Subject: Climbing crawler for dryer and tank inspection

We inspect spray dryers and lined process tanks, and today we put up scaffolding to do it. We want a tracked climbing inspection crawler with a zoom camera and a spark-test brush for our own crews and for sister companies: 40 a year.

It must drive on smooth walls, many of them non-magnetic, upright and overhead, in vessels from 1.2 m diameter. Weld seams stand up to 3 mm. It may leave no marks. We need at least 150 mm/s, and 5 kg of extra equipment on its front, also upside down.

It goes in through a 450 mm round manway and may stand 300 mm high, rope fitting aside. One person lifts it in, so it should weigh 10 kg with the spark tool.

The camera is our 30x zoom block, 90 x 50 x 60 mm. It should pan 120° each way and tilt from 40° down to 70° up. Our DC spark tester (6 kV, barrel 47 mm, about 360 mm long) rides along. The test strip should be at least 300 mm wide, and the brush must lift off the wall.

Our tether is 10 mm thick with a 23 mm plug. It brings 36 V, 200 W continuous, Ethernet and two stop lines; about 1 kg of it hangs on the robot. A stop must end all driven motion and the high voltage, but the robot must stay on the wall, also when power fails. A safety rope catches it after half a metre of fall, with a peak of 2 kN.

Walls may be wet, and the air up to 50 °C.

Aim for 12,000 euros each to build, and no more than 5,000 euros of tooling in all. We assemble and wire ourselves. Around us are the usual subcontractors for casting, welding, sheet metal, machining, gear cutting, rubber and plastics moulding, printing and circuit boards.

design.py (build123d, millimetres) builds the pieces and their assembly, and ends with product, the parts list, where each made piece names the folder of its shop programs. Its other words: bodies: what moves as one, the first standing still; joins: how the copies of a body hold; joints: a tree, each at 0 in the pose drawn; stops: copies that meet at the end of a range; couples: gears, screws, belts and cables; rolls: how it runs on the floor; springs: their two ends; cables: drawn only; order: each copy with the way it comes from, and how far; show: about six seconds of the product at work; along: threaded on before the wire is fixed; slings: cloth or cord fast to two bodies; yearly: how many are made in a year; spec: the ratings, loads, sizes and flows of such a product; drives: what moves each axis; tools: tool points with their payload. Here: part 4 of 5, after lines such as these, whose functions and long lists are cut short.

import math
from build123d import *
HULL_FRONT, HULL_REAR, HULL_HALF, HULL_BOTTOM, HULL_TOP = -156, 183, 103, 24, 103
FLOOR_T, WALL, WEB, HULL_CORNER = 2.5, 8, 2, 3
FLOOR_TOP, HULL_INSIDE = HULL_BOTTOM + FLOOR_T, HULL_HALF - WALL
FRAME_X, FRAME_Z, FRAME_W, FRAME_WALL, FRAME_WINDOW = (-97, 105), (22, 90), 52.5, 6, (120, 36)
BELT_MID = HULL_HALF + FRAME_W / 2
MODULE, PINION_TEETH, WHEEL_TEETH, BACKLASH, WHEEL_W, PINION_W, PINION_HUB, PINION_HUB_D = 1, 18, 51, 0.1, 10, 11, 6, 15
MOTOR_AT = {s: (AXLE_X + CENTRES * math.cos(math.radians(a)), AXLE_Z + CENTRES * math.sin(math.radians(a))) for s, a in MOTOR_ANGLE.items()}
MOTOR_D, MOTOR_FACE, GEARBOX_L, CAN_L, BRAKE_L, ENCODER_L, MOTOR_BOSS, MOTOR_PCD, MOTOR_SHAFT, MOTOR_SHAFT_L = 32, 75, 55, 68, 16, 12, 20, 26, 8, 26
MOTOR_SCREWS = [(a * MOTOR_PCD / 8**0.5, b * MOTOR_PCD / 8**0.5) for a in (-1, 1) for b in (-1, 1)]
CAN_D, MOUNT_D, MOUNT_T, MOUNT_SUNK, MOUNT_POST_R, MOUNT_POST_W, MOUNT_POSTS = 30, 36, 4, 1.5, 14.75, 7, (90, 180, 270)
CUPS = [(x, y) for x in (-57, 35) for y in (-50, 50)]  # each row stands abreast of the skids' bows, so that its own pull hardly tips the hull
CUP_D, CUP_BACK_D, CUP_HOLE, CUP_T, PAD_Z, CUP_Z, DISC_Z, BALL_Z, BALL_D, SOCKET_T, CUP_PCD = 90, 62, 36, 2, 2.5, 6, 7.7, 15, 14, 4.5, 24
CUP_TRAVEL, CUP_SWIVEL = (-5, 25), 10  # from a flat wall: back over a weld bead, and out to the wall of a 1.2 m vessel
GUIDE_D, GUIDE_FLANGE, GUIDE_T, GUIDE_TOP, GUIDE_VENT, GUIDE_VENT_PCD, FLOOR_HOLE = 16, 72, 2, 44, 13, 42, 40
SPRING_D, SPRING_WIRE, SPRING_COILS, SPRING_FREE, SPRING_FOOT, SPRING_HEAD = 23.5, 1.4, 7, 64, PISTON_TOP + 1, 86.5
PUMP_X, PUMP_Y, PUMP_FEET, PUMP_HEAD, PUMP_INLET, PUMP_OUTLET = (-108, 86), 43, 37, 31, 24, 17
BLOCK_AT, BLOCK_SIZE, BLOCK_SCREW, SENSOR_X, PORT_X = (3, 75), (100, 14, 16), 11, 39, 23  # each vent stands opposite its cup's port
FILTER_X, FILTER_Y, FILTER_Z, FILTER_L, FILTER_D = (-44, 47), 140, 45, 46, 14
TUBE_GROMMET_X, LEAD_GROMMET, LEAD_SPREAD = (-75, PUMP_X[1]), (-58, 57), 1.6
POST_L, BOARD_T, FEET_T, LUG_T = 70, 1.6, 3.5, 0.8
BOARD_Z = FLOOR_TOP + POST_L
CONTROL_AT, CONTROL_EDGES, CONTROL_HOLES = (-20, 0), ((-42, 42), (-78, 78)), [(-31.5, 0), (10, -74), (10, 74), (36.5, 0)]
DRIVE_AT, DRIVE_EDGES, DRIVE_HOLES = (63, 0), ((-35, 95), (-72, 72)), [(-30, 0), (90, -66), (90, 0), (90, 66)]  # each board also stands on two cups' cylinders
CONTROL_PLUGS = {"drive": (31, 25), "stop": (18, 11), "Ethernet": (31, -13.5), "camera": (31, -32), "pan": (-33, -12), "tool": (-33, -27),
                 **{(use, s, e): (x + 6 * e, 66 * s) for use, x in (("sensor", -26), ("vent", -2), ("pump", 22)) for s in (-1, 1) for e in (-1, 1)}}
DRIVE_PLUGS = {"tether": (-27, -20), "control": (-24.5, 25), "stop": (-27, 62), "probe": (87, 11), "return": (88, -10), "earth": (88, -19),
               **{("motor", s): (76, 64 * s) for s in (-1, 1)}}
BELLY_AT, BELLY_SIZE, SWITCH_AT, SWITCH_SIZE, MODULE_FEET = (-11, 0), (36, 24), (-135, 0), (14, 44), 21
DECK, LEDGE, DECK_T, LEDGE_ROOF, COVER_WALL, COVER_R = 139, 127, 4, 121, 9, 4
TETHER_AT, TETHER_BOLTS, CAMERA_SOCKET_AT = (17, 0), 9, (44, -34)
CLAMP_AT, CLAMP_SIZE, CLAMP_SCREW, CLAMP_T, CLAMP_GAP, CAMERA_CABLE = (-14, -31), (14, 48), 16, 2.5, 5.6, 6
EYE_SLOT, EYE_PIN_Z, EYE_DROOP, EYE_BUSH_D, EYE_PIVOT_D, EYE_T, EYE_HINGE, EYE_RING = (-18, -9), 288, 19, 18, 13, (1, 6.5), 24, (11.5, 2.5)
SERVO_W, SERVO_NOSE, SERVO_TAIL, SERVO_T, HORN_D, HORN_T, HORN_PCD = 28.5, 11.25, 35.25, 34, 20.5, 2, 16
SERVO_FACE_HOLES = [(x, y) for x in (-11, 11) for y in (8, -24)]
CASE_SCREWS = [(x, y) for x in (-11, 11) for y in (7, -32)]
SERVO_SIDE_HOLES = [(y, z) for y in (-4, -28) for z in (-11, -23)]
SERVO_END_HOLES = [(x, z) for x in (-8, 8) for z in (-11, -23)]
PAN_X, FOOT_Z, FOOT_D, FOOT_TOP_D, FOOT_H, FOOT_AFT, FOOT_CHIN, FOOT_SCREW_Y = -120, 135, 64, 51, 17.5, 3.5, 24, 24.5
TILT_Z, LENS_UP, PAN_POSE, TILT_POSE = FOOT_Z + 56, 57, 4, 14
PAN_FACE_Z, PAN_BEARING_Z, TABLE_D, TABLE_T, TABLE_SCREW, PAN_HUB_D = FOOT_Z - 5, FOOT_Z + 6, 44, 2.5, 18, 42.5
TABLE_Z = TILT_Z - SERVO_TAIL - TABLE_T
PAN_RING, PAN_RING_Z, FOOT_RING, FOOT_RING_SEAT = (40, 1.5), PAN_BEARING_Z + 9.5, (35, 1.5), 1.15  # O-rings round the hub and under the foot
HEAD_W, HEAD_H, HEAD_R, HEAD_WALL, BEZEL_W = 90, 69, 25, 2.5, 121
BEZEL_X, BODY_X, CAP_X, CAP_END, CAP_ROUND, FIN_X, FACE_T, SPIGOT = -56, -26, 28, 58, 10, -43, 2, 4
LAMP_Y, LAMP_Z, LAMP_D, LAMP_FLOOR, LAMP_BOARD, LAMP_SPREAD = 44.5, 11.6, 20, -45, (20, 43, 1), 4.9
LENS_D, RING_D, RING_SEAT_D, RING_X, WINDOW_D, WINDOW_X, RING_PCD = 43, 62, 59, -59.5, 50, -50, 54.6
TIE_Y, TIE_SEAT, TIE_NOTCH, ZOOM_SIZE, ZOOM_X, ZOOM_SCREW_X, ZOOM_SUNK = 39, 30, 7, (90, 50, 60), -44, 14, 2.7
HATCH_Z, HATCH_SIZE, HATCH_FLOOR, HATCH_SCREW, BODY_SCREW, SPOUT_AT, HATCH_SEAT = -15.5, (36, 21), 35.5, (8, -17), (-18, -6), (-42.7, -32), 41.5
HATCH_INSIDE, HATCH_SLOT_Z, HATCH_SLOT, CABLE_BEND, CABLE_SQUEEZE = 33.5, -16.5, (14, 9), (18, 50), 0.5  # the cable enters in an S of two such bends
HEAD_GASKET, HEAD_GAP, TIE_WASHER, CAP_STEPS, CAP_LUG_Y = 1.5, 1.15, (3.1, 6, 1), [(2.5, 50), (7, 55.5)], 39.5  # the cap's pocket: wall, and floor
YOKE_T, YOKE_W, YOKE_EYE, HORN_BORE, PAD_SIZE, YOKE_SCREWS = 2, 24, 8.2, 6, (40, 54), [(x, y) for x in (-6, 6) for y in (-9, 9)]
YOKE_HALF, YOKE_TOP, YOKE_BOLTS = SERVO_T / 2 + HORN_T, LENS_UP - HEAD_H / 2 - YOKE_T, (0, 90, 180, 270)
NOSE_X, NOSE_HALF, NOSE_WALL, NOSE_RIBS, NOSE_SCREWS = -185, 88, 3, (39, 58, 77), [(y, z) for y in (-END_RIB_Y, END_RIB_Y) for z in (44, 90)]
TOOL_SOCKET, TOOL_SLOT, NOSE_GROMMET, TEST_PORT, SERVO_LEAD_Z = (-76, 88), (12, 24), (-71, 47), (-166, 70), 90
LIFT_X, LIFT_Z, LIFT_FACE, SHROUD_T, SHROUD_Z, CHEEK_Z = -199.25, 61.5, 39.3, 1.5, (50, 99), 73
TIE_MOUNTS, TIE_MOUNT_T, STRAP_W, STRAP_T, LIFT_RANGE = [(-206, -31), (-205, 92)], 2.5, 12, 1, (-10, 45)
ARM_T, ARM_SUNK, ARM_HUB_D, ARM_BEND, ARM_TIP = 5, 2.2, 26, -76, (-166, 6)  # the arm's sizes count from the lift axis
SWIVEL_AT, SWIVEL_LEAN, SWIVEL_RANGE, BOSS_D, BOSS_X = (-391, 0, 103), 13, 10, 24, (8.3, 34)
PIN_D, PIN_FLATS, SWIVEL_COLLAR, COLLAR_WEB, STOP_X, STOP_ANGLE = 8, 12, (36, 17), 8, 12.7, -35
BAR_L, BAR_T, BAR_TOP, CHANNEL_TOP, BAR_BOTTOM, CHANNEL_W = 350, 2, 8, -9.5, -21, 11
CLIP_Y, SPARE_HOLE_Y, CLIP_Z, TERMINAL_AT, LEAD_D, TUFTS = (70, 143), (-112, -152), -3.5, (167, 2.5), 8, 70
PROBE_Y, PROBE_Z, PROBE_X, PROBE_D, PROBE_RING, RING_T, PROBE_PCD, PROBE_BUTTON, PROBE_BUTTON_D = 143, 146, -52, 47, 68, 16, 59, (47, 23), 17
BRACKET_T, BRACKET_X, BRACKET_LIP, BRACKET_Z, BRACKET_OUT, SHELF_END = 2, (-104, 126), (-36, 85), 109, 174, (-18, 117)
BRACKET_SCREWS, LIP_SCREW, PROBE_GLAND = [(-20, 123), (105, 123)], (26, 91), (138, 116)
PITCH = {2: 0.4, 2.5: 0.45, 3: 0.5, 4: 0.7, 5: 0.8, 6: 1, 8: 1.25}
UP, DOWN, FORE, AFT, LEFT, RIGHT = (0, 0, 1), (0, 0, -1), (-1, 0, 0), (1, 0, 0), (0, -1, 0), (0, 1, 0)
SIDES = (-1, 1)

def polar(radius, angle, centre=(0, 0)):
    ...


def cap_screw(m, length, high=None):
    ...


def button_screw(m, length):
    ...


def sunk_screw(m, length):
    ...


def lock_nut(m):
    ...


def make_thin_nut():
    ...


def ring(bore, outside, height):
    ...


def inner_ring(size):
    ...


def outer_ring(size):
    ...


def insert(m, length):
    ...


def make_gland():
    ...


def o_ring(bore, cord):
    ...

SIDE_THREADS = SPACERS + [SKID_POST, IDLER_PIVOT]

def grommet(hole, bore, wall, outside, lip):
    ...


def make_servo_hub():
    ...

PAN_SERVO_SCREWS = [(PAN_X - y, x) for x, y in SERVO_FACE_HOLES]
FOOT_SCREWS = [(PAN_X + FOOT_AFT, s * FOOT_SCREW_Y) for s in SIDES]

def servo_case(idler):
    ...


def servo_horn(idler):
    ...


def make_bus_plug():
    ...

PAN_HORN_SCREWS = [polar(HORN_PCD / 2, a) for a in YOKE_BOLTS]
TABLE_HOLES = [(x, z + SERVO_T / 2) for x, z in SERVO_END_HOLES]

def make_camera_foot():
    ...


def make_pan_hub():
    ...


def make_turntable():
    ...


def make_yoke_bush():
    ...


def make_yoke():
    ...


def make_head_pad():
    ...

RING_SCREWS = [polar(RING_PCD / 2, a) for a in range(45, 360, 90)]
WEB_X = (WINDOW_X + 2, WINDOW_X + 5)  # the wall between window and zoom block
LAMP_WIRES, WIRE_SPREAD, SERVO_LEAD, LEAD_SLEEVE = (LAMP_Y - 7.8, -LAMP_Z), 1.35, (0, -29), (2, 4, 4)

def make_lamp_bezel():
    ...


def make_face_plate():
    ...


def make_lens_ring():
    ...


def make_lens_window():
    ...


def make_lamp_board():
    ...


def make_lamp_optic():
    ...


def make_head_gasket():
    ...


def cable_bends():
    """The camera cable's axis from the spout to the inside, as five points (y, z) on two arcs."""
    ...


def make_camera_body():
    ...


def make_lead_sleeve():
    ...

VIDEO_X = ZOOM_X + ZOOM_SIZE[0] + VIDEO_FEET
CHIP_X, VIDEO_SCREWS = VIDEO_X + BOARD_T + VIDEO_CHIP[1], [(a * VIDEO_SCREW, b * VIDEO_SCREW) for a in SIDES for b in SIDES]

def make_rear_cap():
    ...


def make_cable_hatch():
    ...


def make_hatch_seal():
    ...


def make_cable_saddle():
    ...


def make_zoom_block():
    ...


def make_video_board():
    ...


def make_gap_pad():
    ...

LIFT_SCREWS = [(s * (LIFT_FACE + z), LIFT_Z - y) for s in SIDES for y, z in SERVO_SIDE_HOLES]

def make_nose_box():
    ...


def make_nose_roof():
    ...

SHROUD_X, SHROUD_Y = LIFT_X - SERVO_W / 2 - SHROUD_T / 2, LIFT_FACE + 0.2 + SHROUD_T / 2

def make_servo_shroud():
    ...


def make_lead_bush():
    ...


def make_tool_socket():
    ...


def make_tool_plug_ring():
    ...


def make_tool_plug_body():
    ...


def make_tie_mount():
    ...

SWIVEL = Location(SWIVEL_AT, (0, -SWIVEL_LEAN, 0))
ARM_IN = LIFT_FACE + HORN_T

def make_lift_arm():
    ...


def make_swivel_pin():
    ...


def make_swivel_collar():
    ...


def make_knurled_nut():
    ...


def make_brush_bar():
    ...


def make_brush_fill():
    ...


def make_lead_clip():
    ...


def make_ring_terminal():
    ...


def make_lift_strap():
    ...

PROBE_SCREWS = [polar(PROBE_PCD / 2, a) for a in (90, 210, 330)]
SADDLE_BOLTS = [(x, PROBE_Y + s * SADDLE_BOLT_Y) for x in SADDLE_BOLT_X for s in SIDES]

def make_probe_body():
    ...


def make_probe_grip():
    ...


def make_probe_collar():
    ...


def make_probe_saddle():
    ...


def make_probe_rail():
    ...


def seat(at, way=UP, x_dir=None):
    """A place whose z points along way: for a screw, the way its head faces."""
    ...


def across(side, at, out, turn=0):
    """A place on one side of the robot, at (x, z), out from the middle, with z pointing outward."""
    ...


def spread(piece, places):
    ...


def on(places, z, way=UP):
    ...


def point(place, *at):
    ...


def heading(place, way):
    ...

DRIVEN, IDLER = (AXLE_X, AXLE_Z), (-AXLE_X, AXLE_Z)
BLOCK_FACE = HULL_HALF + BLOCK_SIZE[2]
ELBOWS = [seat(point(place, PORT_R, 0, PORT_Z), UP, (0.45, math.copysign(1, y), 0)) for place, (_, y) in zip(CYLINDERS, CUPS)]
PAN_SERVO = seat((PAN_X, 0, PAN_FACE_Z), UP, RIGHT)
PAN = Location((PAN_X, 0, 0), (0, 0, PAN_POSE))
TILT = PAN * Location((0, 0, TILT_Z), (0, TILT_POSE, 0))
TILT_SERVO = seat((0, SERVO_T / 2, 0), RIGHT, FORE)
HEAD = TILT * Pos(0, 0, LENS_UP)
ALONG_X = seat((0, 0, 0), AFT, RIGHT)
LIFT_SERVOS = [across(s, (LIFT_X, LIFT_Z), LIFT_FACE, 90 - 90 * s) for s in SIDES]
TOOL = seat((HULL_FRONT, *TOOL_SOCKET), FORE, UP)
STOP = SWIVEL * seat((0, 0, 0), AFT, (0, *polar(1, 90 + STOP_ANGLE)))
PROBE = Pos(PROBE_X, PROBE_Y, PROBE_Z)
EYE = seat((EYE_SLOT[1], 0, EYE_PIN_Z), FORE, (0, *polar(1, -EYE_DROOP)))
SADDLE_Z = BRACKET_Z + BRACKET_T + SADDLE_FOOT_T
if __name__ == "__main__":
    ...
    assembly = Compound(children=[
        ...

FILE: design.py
        *spread(servo_horn(False), [PAN_SERVO * Rot(0, 0, PAN_POSE), *LIFT_SERVOS]),  # Servo horn
        *spread(cap_screw(2.5, 8), on(PAN_SERVO_SCREWS, FOOT_Z)),  # Pan servo screw
        Pos(PAN_X + FOOT_AFT, 0, FOOT_Z) * make_camera_foot(),  # Camera foot-1
        Pos(PAN_X, 0, FOOT_Z + FOOT_RING_SEAT / 2) * o_ring(*FOOT_RING),  # Foot O-ring-1
        *spread(cap_screw(3, 20), on(FOOT_SCREWS, LEDGE_ROOF, DOWN)),  # Camera foot screw
        Pos(PAN_X, 0, PAN_BEARING_Z) * inner_ring("6805"),  # Pan bearing inner-1
        Pos(PAN_X, 0, PAN_BEARING_Z) * outer_ring("6805"),  # Pan bearing outer-1
        PAN * Pos(0, 0, PAN_FACE_Z + HORN_T) * make_pan_hub(),  # Pan hub-1
        PAN * Pos(0, 0, PAN_RING_Z) * o_ring(*PAN_RING),  # Pan O-ring-1
        *spread(cap_screw(2, 12), [PAN * p for p in on(PAN_HORN_SCREWS, PAN_BEARING_Z)]),  # Pan horn screw
        PAN * Pos(0, 0, TABLE_Z) * make_turntable(),  # Turntable-1
        *spread(button_screw(2.5, 6), [PAN * p for p in on(TABLE_HOLES, TABLE_Z, DOWN)]),  # Tilt servo screw
        *spread(button_screw(2.5, 6), [PAN * Pos(s * TABLE_SCREW, 0, TABLE_Z + TABLE_T) for s in SIDES]),  # Turntable screw
        PAN * Pos(0, 0, TILT_Z) * TILT_SERVO * servo_case(True),  # Tilt servo case-1
        *spread(cap_screw(2, 5), [PAN * Pos(0, 0, TILT_Z) * TILT_SERVO * p for p in on(CASE_SCREWS, 1.4 - SERVO_T, DOWN)]),  # Case screw
        TILT * TILT_SERVO * servo_horn(True),  # Tilt servo horn-1
        *spread(make_bus_plug(), [PAN * Pos(x, 4.5 - SERVO_T / 2, TILT_Z - 16) for x in (-SERVO_W / 2, SERVO_W / 2 - 5)]),  # Bus plug
        TILT * make_yoke(),  # Yoke-1
        TILT * seat((0, -YOKE_HALF, 0), LEFT) * make_yoke_bush(),  # Yoke bush-1
        *spread(cap_screw(2, 5), [TILT * across(s, p, YOKE_HALF + YOKE_T) for s in SIDES for p in PAN_HORN_SCREWS]),  # Yoke screw
        TILT * Pos(0, 0, YOKE_TOP) * make_head_pad(),  # Head pad-1
        *spread(button_screw(2.5, 8), [TILT * p for p in on(YOKE_SCREWS, YOKE_TOP - YOKE_T, DOWN)]),  # Head screw
        HEAD * make_camera_body(),  # Camera body-1
        HEAD * Pos(*SERVO_LEAD, 0.5 - HEAD_H / 2) * make_lead_sleeve(),  # Lead sleeve-1
        HEAD * make_lamp_bezel(),  # Lamp bezel-1
        HEAD * make_rear_cap(),  # Rear cap-1
        *spread(make_head_gasket(), [HEAD * Pos(x - (HEAD_GASKET - HEAD_GAP) / 2, 0) for x in (BODY_X, CAP_X - HEAD_GAP)]),  # Head gasket
        *spread(ring(*TIE_WASHER), [HEAD * seat((TIE_SEAT, s * TIE_Y, 0), AFT) for s in SIDES]),  # Tie washer
        *spread(cap_screw(3, 60), [HEAD * seat((TIE_SEAT + TIE_WASHER[2], s * TIE_Y, 0), AFT) for s in SIDES]),  # Tie screw
        HEAD * Pos(BEZEL_X, 0) * make_face_plate(),  # Face plate-1
        HEAD * ALONG_X * make_lens_ring(),  # Lens ring-1
        *spread(cap_screw(2, 6), [HEAD * seat((WEB_X[1], y, z), AFT) for y, z in RING_SCREWS]),  # Ring screw
        HEAD * seat((WINDOW_X, 0, 0), AFT) * make_lens_window(),  # Lens window-1
        HEAD * seat((WEB_X[0] + 0.5, 0, 0), AFT) * o_ring(47, 1.5),  # Window O-ring-1
        *spread(make_lamp_board(), [HEAD * seat((LAMP_FLOOR, s * LAMP_Y, 0), FORE, (0, s, 0)) for s in SIDES]),  # Lamp board
        *spread(make_lamp_optic(), [HEAD * seat((LAMP_FLOOR - LAMP_BOARD[2], a * LAMP_Y, b * LAMP_Z), FORE, (0, -b, 0)) for a in SIDES for b in SIDES]),  # Lamp optic
        HEAD * make_zoom_block(),  # Zoom block-1
        HEAD * make_video_board(),  # Video encoder-1
        *spread(cap_screw(2, 8), [HEAD * seat((VIDEO_X + BOARD_T, y, z), AFT) for y, z in VIDEO_SCREWS]),  # Video screw
        HEAD * make_gap_pad(),  # Gap pad-1
        *spread(cap_screw(2.5, 6), [HEAD * seat((s * ZOOM_SCREW_X, 0, ZOOM_SUNK - HEAD_H / 2), DOWN) for s in SIDES]),  # Zoom screw
        HEAD * across(-1, BODY_SCREW, HEAD_W / 2) * button_screw(2.5, 6),  # Body screw-1
        HEAD * make_hatch_seal(),  # Hatch O-ring-1
        HEAD * make_cable_hatch(),  # Cable hatch-1
        HEAD * make_cable_saddle(),  # Cable saddle-1
        *spread(insert(2.5, 4), [HEAD * across(-1, (s * HATCH_SCREW[0], HATCH_SCREW[1]), HATCH_INSIDE) for s in SIDES]),  # Hatch insert
        *spread(cap_screw(2.5, 12), [HEAD * seat((s * HATCH_SCREW[0], -HATCH_SEAT, HATCH_SCREW[1]), LEFT) for s in SIDES]),  # Hatch screw
        make_nose_roof(),  # Nose roof-1
        make_nose_box(),  # Nose box-1
        *spread(cap_screw(4, 16), [seat((HULL_FRONT + WALL, y, z), AFT) for y, z in NOSE_SCREWS]),  # Nose screw
        *spread(cap_screw(2.5, 6), [seat((NOSE_X + NOSE_WALL, y, z), AFT) for y, z in LIFT_SCREWS]),  # Lift servo screw
        make_servo_shroud(),  # Servo shroud-1
        *spread(cap_screw(2.5, 5), [seat((SHROUD_X - SHROUD_T / 2, y, z), FORE) for y, z in LIFT_SCREWS]),  # Shroud screw
        seat((NOSE_X + NOSE_WALL, 0, 44), AFT, RIGHT) * make_servo_hub(),  # Servo hub-1
        seat((NOSE_X, *NOSE_GROMMET), FORE) * grommet(14, 4.6, NOSE_WALL, 23, 6),  # Nose grommet-1
        seat((NOSE_X, 0, SERVO_LEAD_Z), FORE) * make_lead_bush(),  # Lead bush-1
        across(-1, TEST_PORT, NOSE_HALF) * cap_screw(3, 5),  # Test port screw-1
        TOOL * make_tool_socket(),  # Tool socket-1
        TOOL * Pos(0, 0, 27) * make_tool_plug_ring(),  # Tool plug ring-1
        TOOL * Pos(0, 0, 34) * make_tool_plug_body(),  # Tool plug body-1
        *spread(make_tie_mount(), [Pos(x, y, HULL_TOP) for x, y in TIE_MOUNTS]),  # Tie mount
        *spread(sunk_screw(3, 6), on(TIE_MOUNTS, HULL_TOP + TIE_MOUNT_T)),  # Tie mount screw
        Pos(0, TIE_MOUNTS[0][1]) * make_lift_strap(),  # Lift strap-1
        Pos(LIFT_X, 0, LIFT_Z) * make_lift_arm(),  # Lift arm-1
        *spread(cap_screw(2, 6), [across(s, polar(HORN_PCD / 2, a, (LIFT_X, LIFT_Z)), ARM_IN + ARM_T - ARM_SUNK) for s in SIDES for a in range(0, 360, 45)]),  # Arm screw
        SWIVEL * ALONG_X * make_swivel_pin(),  # Swivel pin-1
        STOP * make_swivel_collar(),  # Swivel collar-1
        STOP * seat((SWIVEL_COLLAR[0] / 2, 0, STOP_X), AFT) * cap_screw(4, 10),  # Stop screw-1
        SWIVEL * make_brush_bar(),  # Brush bar-1
        SWIVEL * make_brush_fill(),  # Brush fill-1
        SWIVEL * seat((-BAR_T, 0, 0), FORE) * make_knurled_nut(),  # Knurled nut-1
        *spread(make_lead_clip(), [SWIVEL * seat((0, y, CLIP_Z), AFT, UP) for y in CLIP_Y]),  # Lead clip
        *spread(button_screw(4, 10), [SWIVEL * seat((2, y, CLIP_Z), AFT) for y in CLIP_Y]),  # Clip screw
        SWIVEL * seat((0, *TERMINAL_AT), AFT, LEFT) * make_ring_terminal(),  # Lead terminal-1
        SWIVEL * seat((1, *TERMINAL_AT), AFT) * button_screw(4, 10),  # Terminal screw-1
        SWIVEL * seat((-BAR_T, *TERMINAL_AT), FORE) * make_thin_nut(),  # Terminal nut-1
        *spread(lock_nut(4), [SWIVEL * seat((-BAR_T, y, CLIP_Z), FORE) for y in CLIP_Y] + on(SADDLE_BOLTS, SADDLE_Z)),  # Lock nut
        across(1, PROBE_GLAND, HULL_HALF) * make_gland(),  # Probe gland-1
        make_probe_rail(),  # Probe rail-1
        *spread(button_screw(4, 10), [across(1, p, HULL_HALF + BRACKET_T) for p in BRACKET_SCREWS]),  # Probe rail screw
        PROBE * make_probe_saddle(),  # Probe saddle-1
        *spread(insert(4, 8), [PROBE * seat((0, y, z), FORE) for y, z in PROBE_SCREWS]),  # Saddle insert
        *spread(button_screw(4, 12), on(SADDLE_BOLTS, BRACKET_Z, DOWN)),  # Saddle bolt
        PROBE * make_probe_body(),  # Probe body-1
        PROBE * make_probe_grip(),  # Probe grip-1
        PROBE * ALONG_X * make_probe_collar(),  # Probe collar-1
        *spread(cap_screw(4, 25), [PROBE * seat((-RING_T, y, z), FORE) for y, z in PROBE_SCREWS]),  # Collar screw
    ])


def made(folder, material, finish, **more):
    return {"folder": folder, "material": material, "finish": finish, **more}


def bought(name, finish, material, grams, *threads, **more):
    return {"bought": name, "finish": finish, "material": material, "grams": grams, **({"threads": [t for group in threads for t in group]} if threads else {}), **more}


def fastener(name, finish="stainless steel"):
    return {"bought": name, "finish": finish}


def thread(places, d, depth, way, male=False, pitch=None):
    return [{"male": male, "d": d, "pitch": pitch or PITCH[d], "from": list(p), "to": [a + depth * b for a, b in zip(p, way)]} for p in places]


def names(piece, *numbers):
    return [f"{piece}-{n}" for n in numbers]


def run(piece, first, count):
    return names(piece, *range(first, first + count))


def put(copies, way=None, travel=60, **more):
    return {"put": [copies] if isinstance(copies, str) else copies, **({"from": way, "travel": travel} if way else {}), **more}


def group(name, *steps):
    return {"group": name, "steps": list(steps)}


def cable(d, finish, *stations, body="hull"):
    """Stations are points, or (body, point, direction); a bare point takes the direction from its neighbours."""
    full = [s if isinstance(s[0], str) else (body, s, None) for s in stations]
    spots = [Vector(s[1]) for s in full]
    ways = [s[2] or tuple((spots[k] - spots[k - 1]).normalized() + (spots[k + 1] - spots[k]).normalized()) for k, s in enumerate(full)]
    return {"d": d, "finish": finish, "through": [[s[0], list(s[1]), list(Vector(way).normalized())] for s, way in zip(full, ways)]}


def at_head(spot, way=None):
    return "head", point(HEAD, *spot), way and heading(HEAD, way)


def at_brush(spot, way=None):
    return "brush", point(SWIVEL, *spot), way and heading(SWIVEL, way)


def at_hull(spot, way):
    return "hull", spot, way

AL, AL_HARD, AL_SHEET, STAINLESS, POM = "aluminium 6061-T6", "aluminium 7075-T6", "aluminium 5052-H32", "stainless steel 303", "acetal (POM)"
BLACK_AL, WHITE, ORIGIN = "black anodised", "#f1f3f3 plastic", [(0, 0, 0)]
GEARMOTOR = "planetary gear motor 32 mm, 24 V 60 W, 66:1, 120 rpm, 3.95 N m, reinforced gearhead for 200 N radial, keyed shaft, with 12 V power-off brake and encoder"
HOIST_RING = "side-pull swivel hoist ring M6, folding, stainless, 200 kg in every direction"
SERVO = "bus servo 28.5 x 46.5 x 34, 12 V, 353:1, 4.1 N m stall, absolute encoder"
TILT_SERVO_NAME = SERVO + ", with idler"
TRACK_BELT = "timing belt T10, 50 wide, 880 long, endless, with notched 6 x 5 guide, nylon-faced teeth and 3 mm silicone tread"
PROBE_NAME = "DC spark tester, 12 V 5 W in, 6 kV 0.2 mA out, with spark signal"
FILTER_NAME = "inline vacuum filter, 4 mm push-in"
M5_STUD = thread(ORIGIN, 5, 4, DOWN, True)
SERVO_THREADS = (thread([(x, y, 0) for x, y in SERVO_FACE_HOLES], 2.5, 4, DOWN) + thread([(x, -SERVO_TAIL, z) for x, z in SERVO_END_HOLES], 2.5, 4, RIGHT)
                 + [t for s in SIDES for t in thread([(s * SERVO_W / 2, y, z) for y, z in SERVO_SIDE_HOLES], 2.5, 4, (-s, 0, 0))])
HORN_THREADS = [thread([(*polar(HORN_PCD / 2, a), z) for a in range(0, 360, 45)], 2, 2 * HORN_T, way) for z, way in ((HORN_T, DOWN), (-SERVO_T - HORN_T, UP))]

PIECES = {
    "Floor": made("floor", AL_SHEET, "aluminium"),
    "Left hull side": made("left_hull_side", AL, "aluminium", threads=thread([(*p, WALL) for p in SIDE_THREADS], 5, WALL, DOWN)),
    "Right hull side": made("right_hull_side", AL, "aluminium", threads=thread([(*p, -WALL) for p in SIDE_THREADS], 5, WALL, UP)),
    "Front wall": made("front_wall", AL, "aluminium"),
    "Rear wall": made("rear_wall", AL, "aluminium"),
    "Motor mount": made("motor_mount", AL, "aluminium"),
    "Pinion": made("pinion", "alloy steel 42CrMo4", "blackened steel"),
    "Spur wheel": made("spur_wheel", "alloy steel 42CrMo4", "blackened steel"),
    "Drive shaft": made("drive_shaft", STAINLESS, "stainless steel"),
    "Seal cap": made("seal_cap", AL, "aluminium"),
    "Drive pulley": made("drive_pulley", POM, "#dfe3e6 plastic"),
    "Idler pulley": made("idler_pulley", POM, "#dfe3e6 plastic"),
    "Idler axle": made("idler_axle", AL_HARD, "aluminium"),
    "Spacer": made("spacer", AL_HARD, "aluminium", threads=thread([(0, 0, -2)], 5, 5, DOWN, True)),
    "Track frame": made("track_frame", "HDPE", "#8f979b plastic"),
    "Slide rail": made("slide_rail", "HDPE", "black plastic"),
    "Leaf skid": made("leaf_skid", POM, WHITE),
    "Left side plate": made("left_side_plate", "HDPE", WHITE),
    "Right side plate": made("right_side_plate", "HDPE", WHITE),
    "Window pane": made("window_pane", "acrylic", "clear"),
    "Suction cup": made("suction_cup", "rubber NBR", "dark grey rubber"),
    "Slide pad": made("slide_pad", "PTFE", WHITE),
    "Cup disc": made("cup_disc", AL, "aluminium"),
    "Ball socket": made("ball_socket", POM, "black plastic"),
    "Cup stem": made("cup_stem", AL_HARD, "aluminium"),
    "Stem guide": made("stem_guide", POM, "black plastic"),
    "Cup spring": made("cup_spring", "stainless steel 304", "stainless steel"),
    "Cup piston": made("cup_piston", POM, "black plastic"),
    "Valve block": made("valve_block", AL, BLACK_AL),
    "Control board": made("control_board", "FR4", "green"),
    "Drive board": made("drive_board", "FR4", "green"),
    "Lamp board": made("lamp_board", "FR4", "white"),
    "Cover gasket": made("cover_gasket", "foam", "light grey rubber"),
    "Cover": made("cover", "HDPE", WHITE),
    "Handle": made("handle", "PA12", WHITE),
    "Backing strip": made("backing_strip", AL_SHEET, "aluminium"),
    "Cable clamp": made("cable_clamp", AL_SHEET, BLACK_AL),
    "Camera foot": made("camera_foot", POM, "black plastic"),
    "Pan hub": made("pan_hub", AL, "aluminium"),
    "Turntable": made("turntable", AL_SHEET, BLACK_AL),
    "Yoke": made("yoke", AL_SHEET, BLACK_AL),
    "Head pad": made("head_pad", AL_SHEET, BLACK_AL),
    "Camera body": made("camera_body", AL, BLACK_AL),
    "Lamp bezel": made("lamp_bezel", AL, BLACK_AL),
    "Rear cap": made("rear_cap", AL, BLACK_AL),
    "Head gasket": made("head_gasket", "silicone", "black rubber"),
    "Face plate": made("face_plate", AL_SHEET, BLACK_AL),
    "Lens ring": made("lens_ring", AL, BLACK_AL),
    "Cable hatch": made("cable_hatch", "PA12", "black plastic"),
    "Nose roof": made("nose_roof", "aluminium 6063-T6", "aluminium"),
    "Nose box": made("nose_box", AL, "aluminium"),
    "Servo shroud": made("servo_shroud", AL_SHEET, "aluminium"),
    "Lift arm": made("lift_arm", "PA12", "#7f9bab plastic"),
    "Swivel pin": made("swivel_pin", STAINLESS, "stainless steel"),
    "Swivel collar": made("swivel_collar", AL, "aluminium"),
    "Brush bar": made("brush_bar", "aluminium 6063-T6", "aluminium"),
    "Probe rail": made("probe_rail", AL_SHEET, "aluminium"),
    "Probe saddle": made("probe_saddle", "PA12", "black plastic"),
    "Probe collar": made("probe_collar", POM, "#d8281c plastic"),
    "Cup cylinder": made("cup_cylinder", AL, "aluminium"),
    "Lip skin": made("lip_skin", "PTFE", WHITE),
    "Handle bridge": made("handle_bridge", AL_HARD, "aluminium"),
    "Anchor arm": made("anchor_arm", AL_HARD, "aluminium"),
    "Handle nose": made("handle_nose", "PA12", WHITE),
    "Mast gasket": made("mast_gasket", "silicone", "light grey rubber"),
    "Cable saddle": made("cable_saddle", "PA12", "black plastic"),
    "Gearbox": bought(GEARMOTOR, "steel", "steel", 200, thread([(*p, 0) for p in MOTOR_SCREWS], 3, 7, DOWN)),
    "Motor": bought(GEARMOTOR, "grey zinc steel", "zinc steel", 260),
    "Brake": bought(GEARMOTOR, "blackened steel", "steel", 75),
    "Encoder": bought(GEARMOTOR, "black plastic", "PA6", 12),
    "Gearbox shaft": bought(GEARMOTOR, "steel", "steel C45", 13),
    "Belt": bought(TRACK_BELT, "#0c9ccb rubber", "rubber", 180, flexible=True),
    "Tread": bought(TRACK_BELT, "#ecebe6 rubber", "silicone", 150, flexible=True),
    "Wheel key": bought("parallel key DIN6885 A 4 x 4 x 12, steel C45", "steel", "steel C45", 1.4),
    "Pulley key": bought("parallel key DIN6885 A 5 x 5 x 32, steel C45", "steel", "steel C45", 6.1),
    "Circlip 8": bought("shaft circlip DIN 471 8 x 0.8", "stainless steel", "stainless spring steel 301", 0.2, flexible=True),
    "Circlip 12": bought("shaft circlip DIN 471 12 x 1", "stainless steel", "stainless spring steel 301", 0.5, flexible=True),
    "Circlip 15": bought("shaft circlip DIN 471 15 x 1", "stainless steel", "stainless spring steel 301", 0.7, flexible=True),
    "Axle bearing inner": fastener("BEARING 6001"), "Axle bearing outer": fastener("BEARING 6001"),
    "Idler bearing inner": fastener("BEARING 6902"), "Idler bearing outer": fastener("BEARING 6902"),
    "Pinion bearing inner": fastener("BEARING 688"), "Pinion bearing outer": fastener("BEARING 688"),
    "Tip bearing inner": fastener("BEARING 6800"), "Tip bearing outer": fastener("BEARING 6800"),
    "Pan bearing inner": fastener("BEARING 6805"), "Pan bearing outer": fastener("BEARING 6805"),
    "Shaft seal": bought("rotary shaft seal 15 x 26 x 7, type A, nbr", "black rubber", "rubber", 5),
    "Ball O-ring": fastener("ORING 9x1.5", "black rubber"), "Window O-ring": fastener("ORING 47x1.5", "black rubber"),
    "Hatch O-ring": bought("O-ring 12 x 1, NBR", "black rubber", "rubber", 0.05), "Stem O-ring": fastener("ORING 6x1", "black rubber"),
    "Pan O-ring": fastener("ORING 40x1.5", "black rubber"), "Foot O-ring": fastener("ORING 35x1.5", "black rubber"),
    "Piston seal": bought("PTFE piston lip seal 70 x 62 x 4, single-acting, low friction", "dark grey plastic", "PTFE", 3.6, flexible=True),
    "Tether bush": bought("slit rubber cable plug, tapered 26 to 23.5 x 22, bore 10", "#f1f3f3 rubber", "rubber", 11),
    "Tie washer": bought("nylon sealing washer M3, 3.1 x 6 x 1", "black plastic", "PA6", 0.1),
    "Cup elbow": bought("push-in elbow M5, 4 mm tube, swivelling, 10 bar", "black plastic", "brass and PBT", 5, M5_STUD),
    "Cup line fitting": bought("push-in pneumatic fitting M5, 4 mm tube, straight, 10 bar", "nickel", "brass", 7, M5_STUD),
    "Filter line fitting": bought("push-in pneumatic fitting M5, 4 mm tube, straight, 10 bar", "nickel", "brass", 7, M5_STUD),
    "Check valve": bought("non-return valve M5, 4 mm push-in, for vacuum", "brass", "brass", 7, M5_STUD),
    "Angled check valve": bought("non-return valve M5, 4 mm push-in, swivelling elbow, for vacuum", "brass", "brass", 7, M5_STUD),
    "Vacuum pump": bought("diaphragm vacuum pump 12 V 7 W, 6 l/min, -80 kPa, for air and water", "dark grey plastic", "PPS and steel", 95,
                          thread([(-PUMP_HEAD, 0, PUMP_INLET)], 5, 6, AFT)),
    "Vent valve": bought("2/2 solenoid vent valve M5, 12 V 1 W, closed at rest", "dark grey plastic", "brass and PBT", 16, M5_STUD),
    "Vacuum sensor": bought("pressure sensor M5, 0 to -100 kPa, 5 V", "brass", "brass", 7, M5_STUD),
    "Filter body": bought(FILTER_NAME, WHITE, "PBT", 6),
    "Filter clip": bought("nylon pipe clip 14 mm, M3", WHITE, "PA6", 0.6, thread([(0, 0, FRAME_Z[0] + FRAME_WALL - FILTER_Z)], 3, 7, UP), flexible=True),
    "Filter bowl": bought(FILTER_NAME, "#aebfcc plastic", "PC", 2),
    "Hull grommet": bought("low-lipped rubber grommet, hole 12, bore 4, panel 2", "black rubber", "rubber", 0.9),
    "Lead grommet": bought("low-lipped rubber grommet, hole 12, four bores of 2, panel 2", "black rubber", "rubber", 0.9),
    "Earth lug": bought("crimp ring terminal M3, toothed", "nickel", "copper", 0.6),
    "Nose grommet": bought("rubber cable grommet for a 14 mm hole, 3 mm panel", "#8b989e rubber", "rubber", 2.5),
    "Lead bush": bought("rubber cable bush, hole 8, bore 6, panel 3", "black rubber", "rubber", 0.2),
    "Lead sleeve": bought("rubber cable bush, plain sleeve 2 x 4 x 7", "black rubber", "rubber", 0.1),
    "Yoke bush": bought("rubber cable bush, hole 6, bore 3, with collar", "black rubber", "rubber", 0.2),
    "Belly camera": bought("camera module 1280 x 720, Ethernet, 5 V 1.5 W", "black plastic", "ABS", 35),
    "Ethernet switch": bought("Ethernet switch module, 5 ports, 5 V 1 W", "dark grey plastic", "ABS", 30),
    "Board post": bought("hexagon standoff M3 x 70, female-female, aluminium", "aluminium", AL, 4.7, thread(ORIGIN, 3, 8, UP), thread([(0, 0, POST_L)], 3, 8, DOWN)),
    "Rope eye": bought(HOIST_RING, "stainless steel", "stainless steel 17-4PH", 11),
    "Eye swivel": bought(HOIST_RING, "stainless steel", "stainless steel 17-4PH", 17),
    "Eye bush": bought(HOIST_RING, "stainless steel", "stainless steel 17-4PH", 10),
    "Tether socket": bought("circular flange socket, 10 pins, 2 power 16 A, 2 stop, 2 earth and Ethernet, IP67", "nickel", "brass", 32),
    "Camera socket": bought("circular connector M12 A, 12 pins, panel, 30 V, 1.5 A", "nickel", "brass", 18, thread(ORIGIN, 12, 14, DOWN, True, 1),
                            thread([(0, 0, 9)], 12, 10, UP, True, 1)),
    "Camera socket nut": bought("panel nut M12 x 1", "nickel", "brass", 3, thread(ORIGIN, 12, 3, UP, False, 1)),
    "Camera plug ring": bought("moulded cordset plug M12, 12 poles, angled, 1.5 A", "nickel", "brass", 6, thread(ORIGIN, 12, 6, UP, False, 1)),
    "Camera plug body": bought("moulded cordset plug M12, 12 poles, angled, 1.5 A", "black plastic", "TPU", 9),
    "Tool socket": bought("circular connector M8 A, 4 pins, feed-through, 30 V, 3 A", "nickel", "brass", 14, thread(ORIGIN, 8, 12, DOWN, True, 1),
                          thread([(0, 0, 26)], 8, 7, UP, True, 1)),
    "Tool plug ring": bought("moulded cordset plug M8, 4 poles, straight, 3 A", "nickel", "brass", 3, thread(ORIGIN, 8, 6, UP, False, 1)),
    "Tool plug body": bought("moulded cordset plug M8, 4 poles, straight, 3 A", "black plastic", "TPU", 3),
    "Clamp sleeve": bought("spacer sleeve 3.2 x 6, 5.6 long", "stainless steel", "stainless steel 304", 0.8),
    "Thumb screw": bought("knurled thumb screw M3 x 16, with collar, head 12 x 7.5", "stainless steel", "stainless steel 304", 5, thread(ORIGIN, 3, 16, DOWN, True)),
    "Servo case": bought(SERVO, "black plastic", "aluminium and PA6", 76, SERVO_THREADS),
    "Servo horn": bought(SERVO, "aluminium", AL, 6, HORN_THREADS[0]),
    "Tilt servo case": bought(TILT_SERVO_NAME, "black plastic", "aluminium and PA6", 76, SERVO_THREADS, thread([(x, y, 1.4 - SERVO_T) for x, y in CASE_SCREWS], 2, 5.6, UP)),
    "Tilt servo horn": bought(TILT_SERVO_NAME, "aluminium", AL, 10, *HORN_THREADS),
    "Case screw": bought(TILT_SERVO_NAME, "stainless steel", "stainless steel 304", 0.3, thread(ORIGIN, 2, 5, DOWN, True)),
    "Bus plug": bought("wire-to-board plug, 4 pins, 2.5 mm pitch", WHITE, "PA6", 0.3),
    "Lens window": bought("coated glass window 50 x 2", "clear", "glass", 10),
    "Lamp optic": bought("triple lamp optic, 20 mm", "#dfe6ea chrome", "PC", 2.5),
    "Zoom block": bought("zoom camera block, 2 MP, 30x optical, 12 V 4 W", "#15161c plastic", "PC and glass", 255,
                         thread([(s * ZOOM_SCREW_X, 0, -ZOOM_SIZE[2] / 2) for s in SIDES], 2.5, 5, UP),
                         thread([(ZOOM_X + ZOOM_SIZE[0], y, z) for y, z in VIDEO_SCREWS], 2, 4, FORE)),
    "Gap pad": bought("thermal gap pad 16 x 16 x 2, soft, self-adhesive, 3 W/mK", "light grey rubber", "silicone", 1.5),
    "Video encoder": bought("H.264 video encoder module with lamp and servo outputs, 12 V 3 W", "green", "FR4", 14),
    "Servo hub": bought("servo bus hub, 12 V, 3 ports, potted, self-adhesive", "dark grey plastic", "ABS", 25),
    "Tie mount": bought("screw-down cable tie mount 19 x 19, M3", WHITE, "PA6", 1.4),
    "Lift strap": bought("polyester webbing, 12 wide", "#c9c8bd fabric", "fabric", 2),
    "Brush fill": bought("strip brush, crimped copper wire, 350 x 85", "#b9713f copper", "copper", 230),
    "Knurled nut": bought("knurled nut M6, high, 24 x 19", "stainless steel", "stainless steel 303", 36, thread(ORIGIN, 6, 19, UP)),
    "Lead clip": bought("nylon P-clip 8 mm, 10 wide, M4", "light grey plastic", "PA6", 1),
    "Lead terminal": bought("crimp ring terminal M4", "black plastic", "copper", 1.5),
    "Probe body": bought(PROBE_NAME, "#e5301a plastic", "ABS", 260),
    "Probe grip": bought(PROBE_NAME, "black plastic", "ABS", 210),
    "Hatch insert": fastener("INSERT M2.5x4", "brass"), "Saddle insert": fastener("INSERT M4x8", "brass"), "Lock nut": fastener("ISO10511 M4"),
    "Terminal nut": fastener("ISO4035 M4"), "Probe gland": fastener("GLAND M12", "light grey plastic"),
    "Heel washer": bought("large or penny washer ISO7093 M4, 12 x 1, stainless", "stainless steel", "stainless steel 304", 0.8),
    "Tension screw": bought("low-head socket cap screw DIN 7984 M5 x 65", "stainless steel", "stainless steel 304", 11, thread(ORIGIN, 5, 65, DOWN, True)),
    **{name: fastener(size) for size, uses in {
        "ISO4762 M2x5": ["Yoke screw"], "ISO4762 M2x6": ["Ring screw", "Arm screw"], "ISO4762 M2x8": ["Video screw"], "ISO4762 M2x12": ["Pan horn screw"],
        "ISO4762 M2.5x5": ["Shroud screw"], "ISO4762 M2.5x6": ["Zoom screw", "Lift servo screw", "Foot screw"], "ISO4762 M2.5x8": ["Pan servo screw"],
        "ISO4762 M2.5x12": ["Hatch screw"], "ISO4762 M3x5": ["Test port screw"],
        "ISO4762 M3x10": ["Corner screw", "Motor screw", "Mount screw", "Lip screw", "Earth screw"], "ISO4762 M3x12": ["Seal cap screw"], "ISO4762 M3x16": ["Deck screw"],
        "ISO4762 M3x20": ["Block screw", "Short cover screw", "Camera foot screw"], "ISO4762 M3x30": ["Long cover screw"], "ISO4762 M3x60": ["Tie screw"],
        "ISO4762 M4x10": ["Stop screw"], "ISO4762 M4x16": ["Nose screw"], "ISO4762 M4x25": ["Collar screw"], "ISO4762 M4x80": ["Heel bolt"],
        "ISO4762 M6x20": ["Eye screw"], "ISO4762 M6x25": ["Anchor screw"],
        "ISO7380 M2.5x6": ["Tilt servo screw", "Turntable screw", "Body screw"], "ISO7380 M2.5x8": ["Head screw"], "ISO7380 M3x6": ["Board screw"],
        "ISO7380 M3x8": ["Floor screw"], "ISO7380 M3x10": ["Skid screw"],
        "ISO7380 M3x12": ["Filter screw"], "ISO7380 M4x10": ["Clip screw", "Terminal screw", "Probe rail screw"], "ISO7380 M4x12": ["Side plate screw", "Saddle bolt"],
        "ISO7380 M5x16": ["Bridge screw"], "ISO10642 M3x6": ["Tie mount screw"], "ISO10642 M3x8": ["Cup screw"], "ISO10642 M3x12": ["Rail screw"],
        "ISO4026 M3x3": ["Pinion screw"]}.items() for name in uses},
}

# Each spring pushes its cup out on to the wall with 7 to 20 N, against 3 N of seal friction, so a cup seals by itself and seals again after a leak.
# At 45 kPa a cup holds 240 N, and its piston draws the hull to the wall with 153 N or more at any stroke; the other 87 N lie on the PTFE of lip and pad.
# With a whole row open the load may lean the hull 3 to 4 degrees on to the pulleys, about which the other row holds 22 or 28 N m at 45 kPa;
# the brush lift follows by the tilt sensor.

# Each side: its name, the number of its copies, and the way outward
HANDS = [("left", 1, -1), ("right", 2, 1)]
BODIES = {"hull": ["Floor-1"]}
JOINTS, JOINS, COUPLES, DRIVES, STOPS, SPRINGS = [], [], [], [], [], []
for hand, n, s in HANDS:
    BODIES[f"{hand} drive"] = [f"{piece}-{n}"
                               for piece in ("Drive shaft", "Spur wheel", "Drive pulley", "Wheel key", "Pulley key", "Circlip 12", "Circlip 15", "Axle bearing inner",
                                             "Tip bearing inner")]
    BODIES[f"{hand} idler"] = [f"Idler pulley-{n}", *names("Idler bearing outer", n, n + 2)]
    BODIES[f"{hand} pinion"] = [f"{piece}-{n}" for piece in ("Gearbox shaft", "Pinion", "Pinion screw", "Pinion bearing inner")]
    JOINTS += [{"name": f"{hand} {name}", "type": "hinge", "on": "hull", "moves": f"{hand} {body}", "at": [x, s * y, z], "axis": LEFT}
               for name, body, (x, z), y in (("track", "drive", DRIVEN, BELT_MID), ("idler", "idler", IDLER, BELT_MID), ("motor", "pinion", MOTOR_AT[s], MOTOR_FACE))]
    COUPLES += [{"follows": f"{hand} motor", "drive": f"{hand} track", "ratio": -WHEEL_TEETH / PINION_TEETH, "between": [f"Pinion-{n}", f"Spur wheel-{n}"]},
                {"follows": f"{hand} idler", "drive": f"{hand} track", "between": [f"Idler pulley-{n}", f"Drive pulley-{n}"], "belt": f"Belt-{n}"}]
    DRIVES += [{"joint": f"{hand} track", "by": [f"Gearbox-{n}", f"Gearbox shaft-{n}"], "rated": 10.8, "peak": 13.5, "speed": 233, "brake": True}]
    JOINS += [[a, b, "press"] for a, b in [
        (f"Axle bearing outer-{n}", f"{hand.title()} hull side-1"), (f"Axle bearing inner-{n}", f"Drive shaft-{n}"), (f"Shaft seal-{n}", f"Seal cap-{n}"),
        (f"Tip bearing outer-{n}", f"{hand.title()} side plate-1"), (f"Pinion bearing outer-{n}", f"{hand.title()} hull side-1"),
        *[(f"Idler bearing outer-{k}", f"Idler pulley-{n}") for k in (n, n + 2)]]]
    JOINS += [[a, b, "snap"] for a, b in [(f"Circlip 12-{n}", f"Drive shaft-{n}"), (f"Circlip 15-{n}", f"Drive shaft-{n}"), (f"Circlip 15-{n + 2}", f"Idler axle-{n}"),
                                          *[(g, f"{hand.title()} hull side-1") for g in [*run("Hull grommet", 2 * n - 1, 2), f"Lead grommet-{n}"]]]]
for n, (x, y) in enumerate(CUPS, 1):
    BODIES[f"stem {n}"] = [f"{piece}-{n}" for piece in ("Cup stem", "Stem O-ring", "Cup piston", "Piston seal", "Circlip 8")]
    BODIES[f"cup {n}"] = [*[f"{piece}-{n}" for piece in ("Suction cup", "Lip skin", "Slide pad", "Cup disc", "Ball socket", "Ball O-ring")], *run("Cup screw", 6 * n - 5, 6)]
    JOINTS += [{"name": f"cup {n} travel", "type": "slide", "on": "hull", "moves": f"stem {n}", "at": [x, y, GUIDE_TOP], "axis": DOWN, "range": CUP_TRAVEL,
                "lifted": True},
               {"name": f"cup {n} swivel", "type": "ball", "on": f"stem {n}", "moves": f"cup {n}", "at": [x, y, BALL_Z], "axis": UP, "range": [-CUP_SWIVEL, CUP_SWIVEL],
                "lifted": True, "holds_by": "load"}]
    STOPS += [{"joint": f"cup {n} travel", "at": at, "between": [f"Cup piston-{n}", f"{piece}-{n}"]} for at, piece in zip(CUP_TRAVEL, ("Cup cylinder", "Stem guide"))]
    SPRINGS += [{"copy": f"Cup spring-{n}", "from": [f"stem {n}", [x, y, SPRING_FOOT]], "to": ["hull", [x, y, SPRING_HEAD]]}]
    JOINS += [[f"Circlip 8-{n}", f"Cup stem-{n}", "snap"], [f"Piston seal-{n}", f"Cup piston-{n}", "snap"], [f"Suction cup-{n}", f"Lip skin-{n}", "overmould"],
              [f"Stem guide-{n}", f"Cup cylinder-{n}", "press"], [f"Filter bowl-{n}", f"Filter clip-{n}", "clamp"]]
BODIES["pan"] = ["Servo horn-1", "Pan hub-1", "Pan O-ring-1", "Pan bearing inner-1", "Turntable-1", "Tilt servo case-1", *run("Case screw", 1, 4), *run("Bus plug", 1, 2),
                 *run("Pan horn screw", 1, 4), *run("Tilt servo screw", 1, 4), *run("Turntable screw", 1, 2)]
BODIES["head"] = [copy for piece, count in {
    "Camera body": 1, "Lead sleeve": 1, "Tilt servo horn": 1, "Yoke": 1, "Yoke bush": 1,
    "Yoke screw": 8, "Head pad": 1, "Head screw": 4, "Lamp bezel": 1, "Rear cap": 1, "Head gasket": 2, "Tie screw": 2,
    "Tie washer": 2, "Body screw": 1, "Hatch O-ring": 1, "Face plate": 1, "Lens ring": 1, "Ring screw": 4,
    "Lens window": 1, "Window O-ring": 1, "Lamp board": 2, "Lamp optic": 4, "Zoom block": 1, "Video encoder": 1, "Zoom screw": 2, "Cable hatch": 1,
    "Hatch screw": 2, "Cable saddle": 1, "Hatch insert": 2, "Video screw": 4, "Gap pad": 1}.items() for copy in run(piece, 1, count)]
BODIES["arm"] = ["Lift arm-1", *names("Servo horn", 2, 3), *run("Arm screw", 1, 16)]
BODIES["brush"] = ["Brush bar-1", "Brush fill-1", "Swivel pin-1", "Swivel collar-1", "Stop screw-1", "Knurled nut-1", "Lead terminal-1", "Terminal screw-1",
                   "Terminal nut-1", *[f"{piece}-{n}" for piece in ("Lead clip", "Clip screw", "Lock nut") for n in (1, 2)]]
BODIES["eye"], BODIES["ring"] = ["Eye swivel-1"], ["Rope eye-1"]
JOINTS += [
    {"name": "pan", "type": "hinge", "on": "hull", "moves": "pan", "at": [PAN_X, 0, PAN_BEARING_Z], "axis": UP, "range": [-150 - PAN_POSE, 150 - PAN_POSE]},
    # The head reaches 58 behind an axis that stands only 56 over its foot, so it can't point straight up: the controller stops it just short of the foot.
    {"name": "tilt", "type": "hinge", "on": "pan", "moves": "head", "at": [PAN_X, 0, TILT_Z], "axis": heading(PAN, RIGHT), "range": [-45 - TILT_POSE, 78 - TILT_POSE]},
    # Below 0 the servos press the wires on the wall, and follow it where it curves away.
    {"name": "lift", "type": "hinge", "on": "hull", "moves": "arm", "at": [LIFT_X, 0, LIFT_Z], "axis": RIGHT, "range": LIFT_RANGE},
    {"name": "swivel", "type": "hinge", "on": "arm", "moves": "brush", "at": point(SWIVEL, 15, 0, 0), "axis": heading(SWIVEL, AFT),
     "range": [-SWIVEL_RANGE, SWIVEL_RANGE], "after": {"lift": 20}, "holds_by": "load"},
    {"name": "eye", "type": "hinge", "on": "hull", "moves": "eye", "at": point(EYE, 0, 0, sum(EYE_T) / 2), "axis": AFT, "slack": True},
    {"name": "ring", "type": "hinge", "on": "eye", "moves": "ring", "at": point(EYE, EYE_HINGE, 0, sum(EYE_T) / 2), "axis": heading(EYE, RIGHT), "slack": True}]
STOPS += [{"joint": "swivel", "at": s * SWIVEL_RANGE, "between": ["Stop screw-1", "Lift arm-1"]} for s in SIDES]
# Each servo's current is limited to 1.4 A, which its plugs bear; that gives 2.5 of its 4.1 N m.
DRIVES += [{"joint": "pan", "by": ["Servo case-1", "Servo horn-1"], "rated": 0.82, "peak": 2.5, "speed": 60},
           {"joint": "tilt", "by": ["Tilt servo case-1", "Tilt servo horn-1"], "rated": 0.82, "peak": 2.5, "speed": 60},
           {"joint": "lift", "by": ["Servo case-2", "Servo horn-2"], "rated": 1.64, "peak": 5, "speed": 30}]
JOINS += [["Pan bearing outer-1", "Camera foot-1", "press"], ["Pan bearing inner-1", "Pan hub-1", "press"]]
JOINS += [[c, host, "press"] for host, copies in (("Cable saddle-1", run("Hatch insert", 1, 2)), ("Probe saddle-1", run("Saddle insert", 1, 3)))
          for c in copies]  # knurled, and melted in
JOINS += [[c, "Tilt servo case-1", "press"] for c in run("Bus plug", 1, 2)]  # keyed plugs that latch
JOINS += [["Gap pad-1", "Video encoder-1", "glue"]]  # self-adhesive
JOINS += [["Anchor arm-1", "Handle-1", "glue"], ["Handle nose-1", "Handle-1", "glue"]]  # bedded in epoxy, which carries none of the rope's pull
JOINS += [[f"Lamp board-{n}", "Lamp bezel-1", "glue"] for n in (1, 2)]  # heat-conducting glue, which also shuts the hole for the leads
JOINS += [[f"Lamp optic-{n}", f"Lamp board-{(n + 1) // 2}", "glue"] for n in range(1, 5)]
JOINS += [["Servo hub-1", "Nose box-1", "glue"]]  # self-adhesive
JOINS += [["Lead sleeve-1", "Camera body-1", "glue"], ["Yoke bush-1", "Yoke-1", "glue"]]  # set in sealant
JOINS += [["Lift strap-1", "Tie mount-1", "tie"], ["Lift strap-1", "Lift arm-1", "tie"], ["Nose grommet-1", "Nose box-1", "snap"], ["Lead bush-1", "Nose box-1", "snap"],
          ["Brush fill-1", "Brush bar-1", "crimp"], ["Tether bush-1", "Anchor arm-1", "press"]]
# Screws in metal take threadlocker. The hull's plate joints, the flanges on them, and the screws and leads that pass into hull or head are set in sealant.
# Neither is drawn or listed

# Rails. The tether brings 36 V, 14 A peak, Ethernet, two stop lines and the spark test's return to the tether socket. The stop button is in the control case,
# which is left out. Its two fused contacts each feed 36 V to one force-guided relay, so a core that breaks or touches earth or 0 V stops the robot. The relays
# lie in series, and cut motors, brakes, all four servos and the probe; the pumps run on and the vents stay shut. The controller reads both lines, and a loop
# through both rest contacts: it doesn't drive again while they disagree.
#   36 V after a 12 A fuse, the relays and a soft start, 5.7 A: two bridges of N-MOSFETs with gate drivers, pulsed to 24 V, to the motors. Either stop line turns
#     the bridges off before the contacts part. The controller reads each shunt, holds the motor to 4.3 A and ends a stall; a comparator chops at 5.5 A.
#     The same 8-core cable carries each brake (its own switch) and encoder (5 V).
#   12 V for holding on, 3.5 A, from a converter of its own behind a 3 A fuse: over two pins of the link cable to the control board, for four pumps (0.6 A),
#     four vents (0.1 A), each with a fuse, and the 5 V. With the controller dead or in reset the pumps run and the vents are shut.
#   12 V for the rest, 8 A, from the drive board's large converter: by a 2 A fuse to zoom block, video encoder and lamps (1.2 A), and to the relays' second poles.
#   12 V after the relays, 6.8 A: gate drivers, brakes (0.4 A each) and, each by its own fuse, the pan servo (1.4 A), the tilt servo (1.4 A), the tool cable
#     (servo hub, two lift servos: 2.8 A) and the spark probe (0.5 A). The probe has a switch that is off at rest, a red lamp, an isolating converter,
#     and an optocoupler for its signal.
#   5 V, 1.5 A, from the control board's converter: controller, tilt sensor, RS-485 servo bus, four vacuum sensors, encoders, and, in their data
#     cables, the Ethernet switch and the belly camera.
#   6 kV, 0.2 mA, from the probe through the black lead to the brush. It comes back from the vessel by the control case's earth clamp, the tether's earth cores,
#     the return lead and the probe's cable. The earth lug bonds the hull to that circuit; only 1 megohm and 4.7 nF join it to 0 V.
# The servo bus has a TVS array at each of its three plugs on the control board.
# The camera cable's 12 pins: four for Ethernet, two for the servo bus, one for the camera's 12 V, two for the tilt servo's and three for 0 V.
PLUG_TOP = BOARD_Z + BOARD_T + 7
TUBE, RED, BLACK, GREY, GREEN, EARTH = "#3f86b8 plastic", "#c0484e rubber", "black rubber", "grey rubber", "#3c9a5f rubber", "#b9c23a rubber"


def control_plug(name, way=DOWN):
    return at_hull((CONTROL_AT[0] + CONTROL_PLUGS[name][0], CONTROL_AT[1] + CONTROL_PLUGS[name][1], PLUG_TOP), way)


def drive_plug(name, way=DOWN):
    return at_hull((DRIVE_AT[0] + DRIVE_PLUGS[name][0], DRIVE_AT[1] + DRIVE_PLUGS[name][1], PLUG_TOP + 3), way)


def over_edge(name):
    """Up through the gap beside the control board, and down on one of its plugs."""
    x, s = control_plug(name)[1][0], name[1]
    return at_hull((x, s * 82, BOARD_Z - 2), UP), at_hull((x, s * 74, PLUG_TOP + 8), (0, -s, 0)), control_plug(name)


def circuit(s, e):
    """The tubes and leads of one cup: s is its side, e is -1 in front and 1 behind. Its pump stands at the other end."""
    out, inward, along, back = (0, s, 0), (0, -s, 0), (e, 0, 0), (-e, 0, 0)
    n, (block_x, block_z), block_y = 2 + e + (s > 0), BLOCK_AT, s * (HULL_HALF + BLOCK_SIZE[2] / 2)
    port_x, end_x, filter_x, pump_x, inlet_z = block_x + e * PORT_X, block_x + e * (BLOCK_SIZE[0] / 2 + 17), FILTER_X[e > 0], PUMP_X[e < 0], FLOOR_TOP + PUMP_INLET
    wall_x, plug_x = TUBE_GROMMET_X[e < 0], control_plug(("pump", s, e))[1][0]
    inlet = at_hull((pump_x + 16, s * 86, inlet_z), back) if e > 0 else at_hull((pump_x, s * 87, inlet_z), inward)
    lines = [
        cable(4, TUBE, at_hull(point(ELBOWS[n - 1], 16, 0, 12), heading(ELBOWS[n - 1], AFT)), at_hull((port_x, s * 86, block_z), out),
              at_hull((port_x, s * 90, block_z), out)),
        cable(4, TUBE, at_hull((end_x - e * 3, block_y, block_z), along), at_hull((end_x + e * 16, s * 125, 60), (0, s, -1)),
              at_hull((filter_x + e * (FILTER_L / 2 - 2), s * FILTER_Y, FILTER_Z), back)),
        cable(4, TUBE, at_hull((filter_x - e * (FILTER_L / 2 - 2), s * FILTER_Y, FILTER_Z), back), at_hull((block_x - e * 2, s * 134, 49 + 5 * e), (-e, -s * 0.4, 0)),
              at_hull((wall_x + e * 18, s * 121, 48), back), at_hull((wall_x, s * 105, inlet_z), inward), at_hull((wall_x, s * 100, inlet_z), inward), inlet)]
    for use, x, y, finish, lift in (("vent", PORT_X, 21, RED, LEAD_SPREAD), ("sensor", SENSOR_X, 18, GREY, -LEAD_SPREAD)):
        x, y, gate_x, z = block_x + e * x, BLOCK_FACE + y, LEAD_GROMMET[0] + LEAD_SPREAD * e, LEAD_GROMMET[1] + lift
        lines.append(cable(2, finish, at_hull((x, s * y, block_z), out), at_hull((x - 1, s * (y + 7), 68), DOWN),
                           at_hull((x - 11, s * (y - 1), z + 3 + e), (-1, -s * 0.9, -0.2)), at_hull((gate_x, s * 108, z), inward),
                           at_hull((gate_x, s * 99, z), inward), at_hull((gate_x + 3, s * (91 + lift), z + 11), (0.4, 0, 1)), *over_edge((use, s, e))))
    z = 64 + 2 * e
    lines.append(cable(2, RED, at_hull((pump_x, s * (PUMP_Y - 30), FLOOR_TOP + 16), inward), at_hull((pump_x, s * 6, FLOOR_TOP + 24), UP),
                       at_hull((pump_x + e * 14, s * 8, z), along), at_hull((BELLY_AT[0] - e * 12, s * 8, z), along), at_hull((BELLY_AT[0] + e * 3, s * 24, z), out),
                       at_hull((plug_x - 3, s * 66, 76), (0.3, s, 0.3)), *over_edge(("pump", s, e))))
    return lines


def lamp_lead(s, pole):
    y, z, beside = s * LAMP_WIRES[0], s * LAMP_WIRES[1] + WIRE_SPREAD * pole, WIRE_SPREAD * pole - s * 19
    return cable(1.2, RED if pole > 0 else BLACK, at_head((ENCODER_X, s * 21, beside), (0, s, 0)), at_head((ENCODER_X - 6, s * 27, beside), FORE),
                 at_head((18, s * 27.5, beside), FORE), at_head((-16, y, z), FORE), at_head((LAMP_FLOOR, y, z), FORE))


def motor_lead(side):
    """From the side of the encoder, which lies at the far side of the hull, round the drive board's edge."""
    s, angle = -side, {-1: 120, 1: 175}[side]
    (x, z), (u, w) = polar(CAN_D / 2, angle, MOTOR_AT[side]), polar(1, angle)
    return cable(4, BLACK, at_hull((x, s * TAIL_Y, z), (u, 0, w)), at_hull((95, s * 80, 99), UP), at_hull((119, s * 73, 125), (1, -s * 0.4, 0)), drive_plug(("motor", s)))


ENCODER_X, TAIL_Y = VIDEO_X + BOARD_T / 2, GEARBOX_L + CAN_L + BRAKE_L + ENCODER_L / 2 - MOTOR_FACE
SPOUT, _, KNEE, _, INSIDE = ((0, *p) for p in cable_bends())
SWITCH_PORTS = [(at_hull((SWITCH_AT[0] + 40, y, 84), FORE), at_hull((SWITCH_AT[0] + 13, y, 84), FORE), at_hull((SWITCH_AT[0], y, FLOOR_TOP + SWITCH_SIZE[1]), DOWN))
                for y in (-4, -12, 12, 4)]
UNDER_DECK = DECK - 15

CABLES = [
    # Outside: the camera cable, the tool cable, the high-voltage lead and the probe's supply
    cable(CAMERA_CABLE, "#11929e rubber", at_head((30, INSIDE[1], INSIDE[2] + CABLE_BEND[0]), FORE), at_head((CABLE_BEND[0], INSIDE[1], INSIDE[2] + CABLE_BEND[0]), FORE),
          at_head(INSIDE, DOWN), at_head(KNEE, (0, *polar(1, -90 - CABLE_BEND[1]))), at_head(SPOUT, DOWN), (-136, -51, 194), (-160, -59, 177), (-174, -67, 161),
          (-171, -77, 144), (-151, -82, 134), (-126, -79, 137), (-94, -64, 146),
          (-64, -47, 149), at_hull((CLAMP_AT[0] - 14, CLAMP_AT[1], DECK + CLAMP_GAP / 2), AFT), at_hull((CLAMP_AT[0] + 5, CLAMP_AT[1], DECK + CLAMP_GAP / 2), AFT),
          at_hull((4, -33, 154), (0.3, 0, 1)),
          at_hull((CAMERA_SOCKET_AT[0] - 28, CAMERA_SOCKET_AT[1], DECK + 29.5), (1, 0, 0.2))),
    cable(4.5, BLACK, at_hull(point(TOOL, 0, 0, 63), FORE), at_hull((-236, -75, 70), DOWN), at_hull((-212, -72, 49), (1, 0, -0.2)),
          at_hull((NOSE_X - 6, *NOSE_GROMMET), AFT), at_hull((NOSE_X + 2, *NOSE_GROMMET), AFT),
          at_hull((-169, -62, 56), (0, 1, 0.4)), at_hull((-172, -29, 50), RIGHT)),
    cable(LEAD_D, BLACK, at_hull(point(PROBE, -189, 0, 0), FORE), (-272, 143, 138), (-295, 143, 120), at_hull((-304, 134, 90), (0, -0.5, -1)),
          ("arm", (-283, 96, 62), (0.6, -1, -0.1)), ("arm", (-268, 58, 76), (-0.4, -0.7, 0.6)),
          ("arm", (-322, 36, 103), (-1, -0.1, 0.35)), ("arm", (-364, 40, 114), (-1, 0.5, 0.1)), at_brush((LEAD_D / 2 + 1, CLIP_Y[0], CLIP_Z + 10), RIGHT),
          at_brush((LEAD_D / 2 + 1, CLIP_Y[1], CLIP_Z + 10), RIGHT),
          at_brush((3, TERMINAL_AT[0] - 13, TERMINAL_AT[1] + 2), RIGHT)),
    cable(3.5, BLACK, drive_plug("probe", UP), (139, 14, 120), (120, 22, 120), (114, 42, 119), (132, 50, 127), (152, 58, 122), at_hull((PROBE_GLAND[0], 88, PROBE_GLAND[1]), RIGHT),
          at_hull((PROBE_GLAND[0], 126, PROBE_GLAND[1]), RIGHT),
          at_hull((122, 141, 114), FORE), at_hull(point(PROBE, 161, 0, -20), UP)),
    # From the cover. Like the probe's, each lead lies in a loop and ends in a keyed plug that faces up: they are plugged with the cover 120 above the hull.
    # The supply lead has four 22 AWG cores to each pole and the two stop cores, all of 125 C wire, in a braided sleeve
    cable(5, RED, at_hull((TETHER_AT[0] + 2, 0, UNDER_DECK), DOWN), at_hull((19, -16, 108), LEFT), (18, -44, 109), at_hull((12.5, -72, 110), LEFT),
          at_hull((28, -87.5, 112), (1, 0, 0.2)), at_hull((43.5, -72, 117), (0, 1, 0.2)), at_hull((32, -36, 124), (0.2, 1, 0)), drive_plug("tether")),
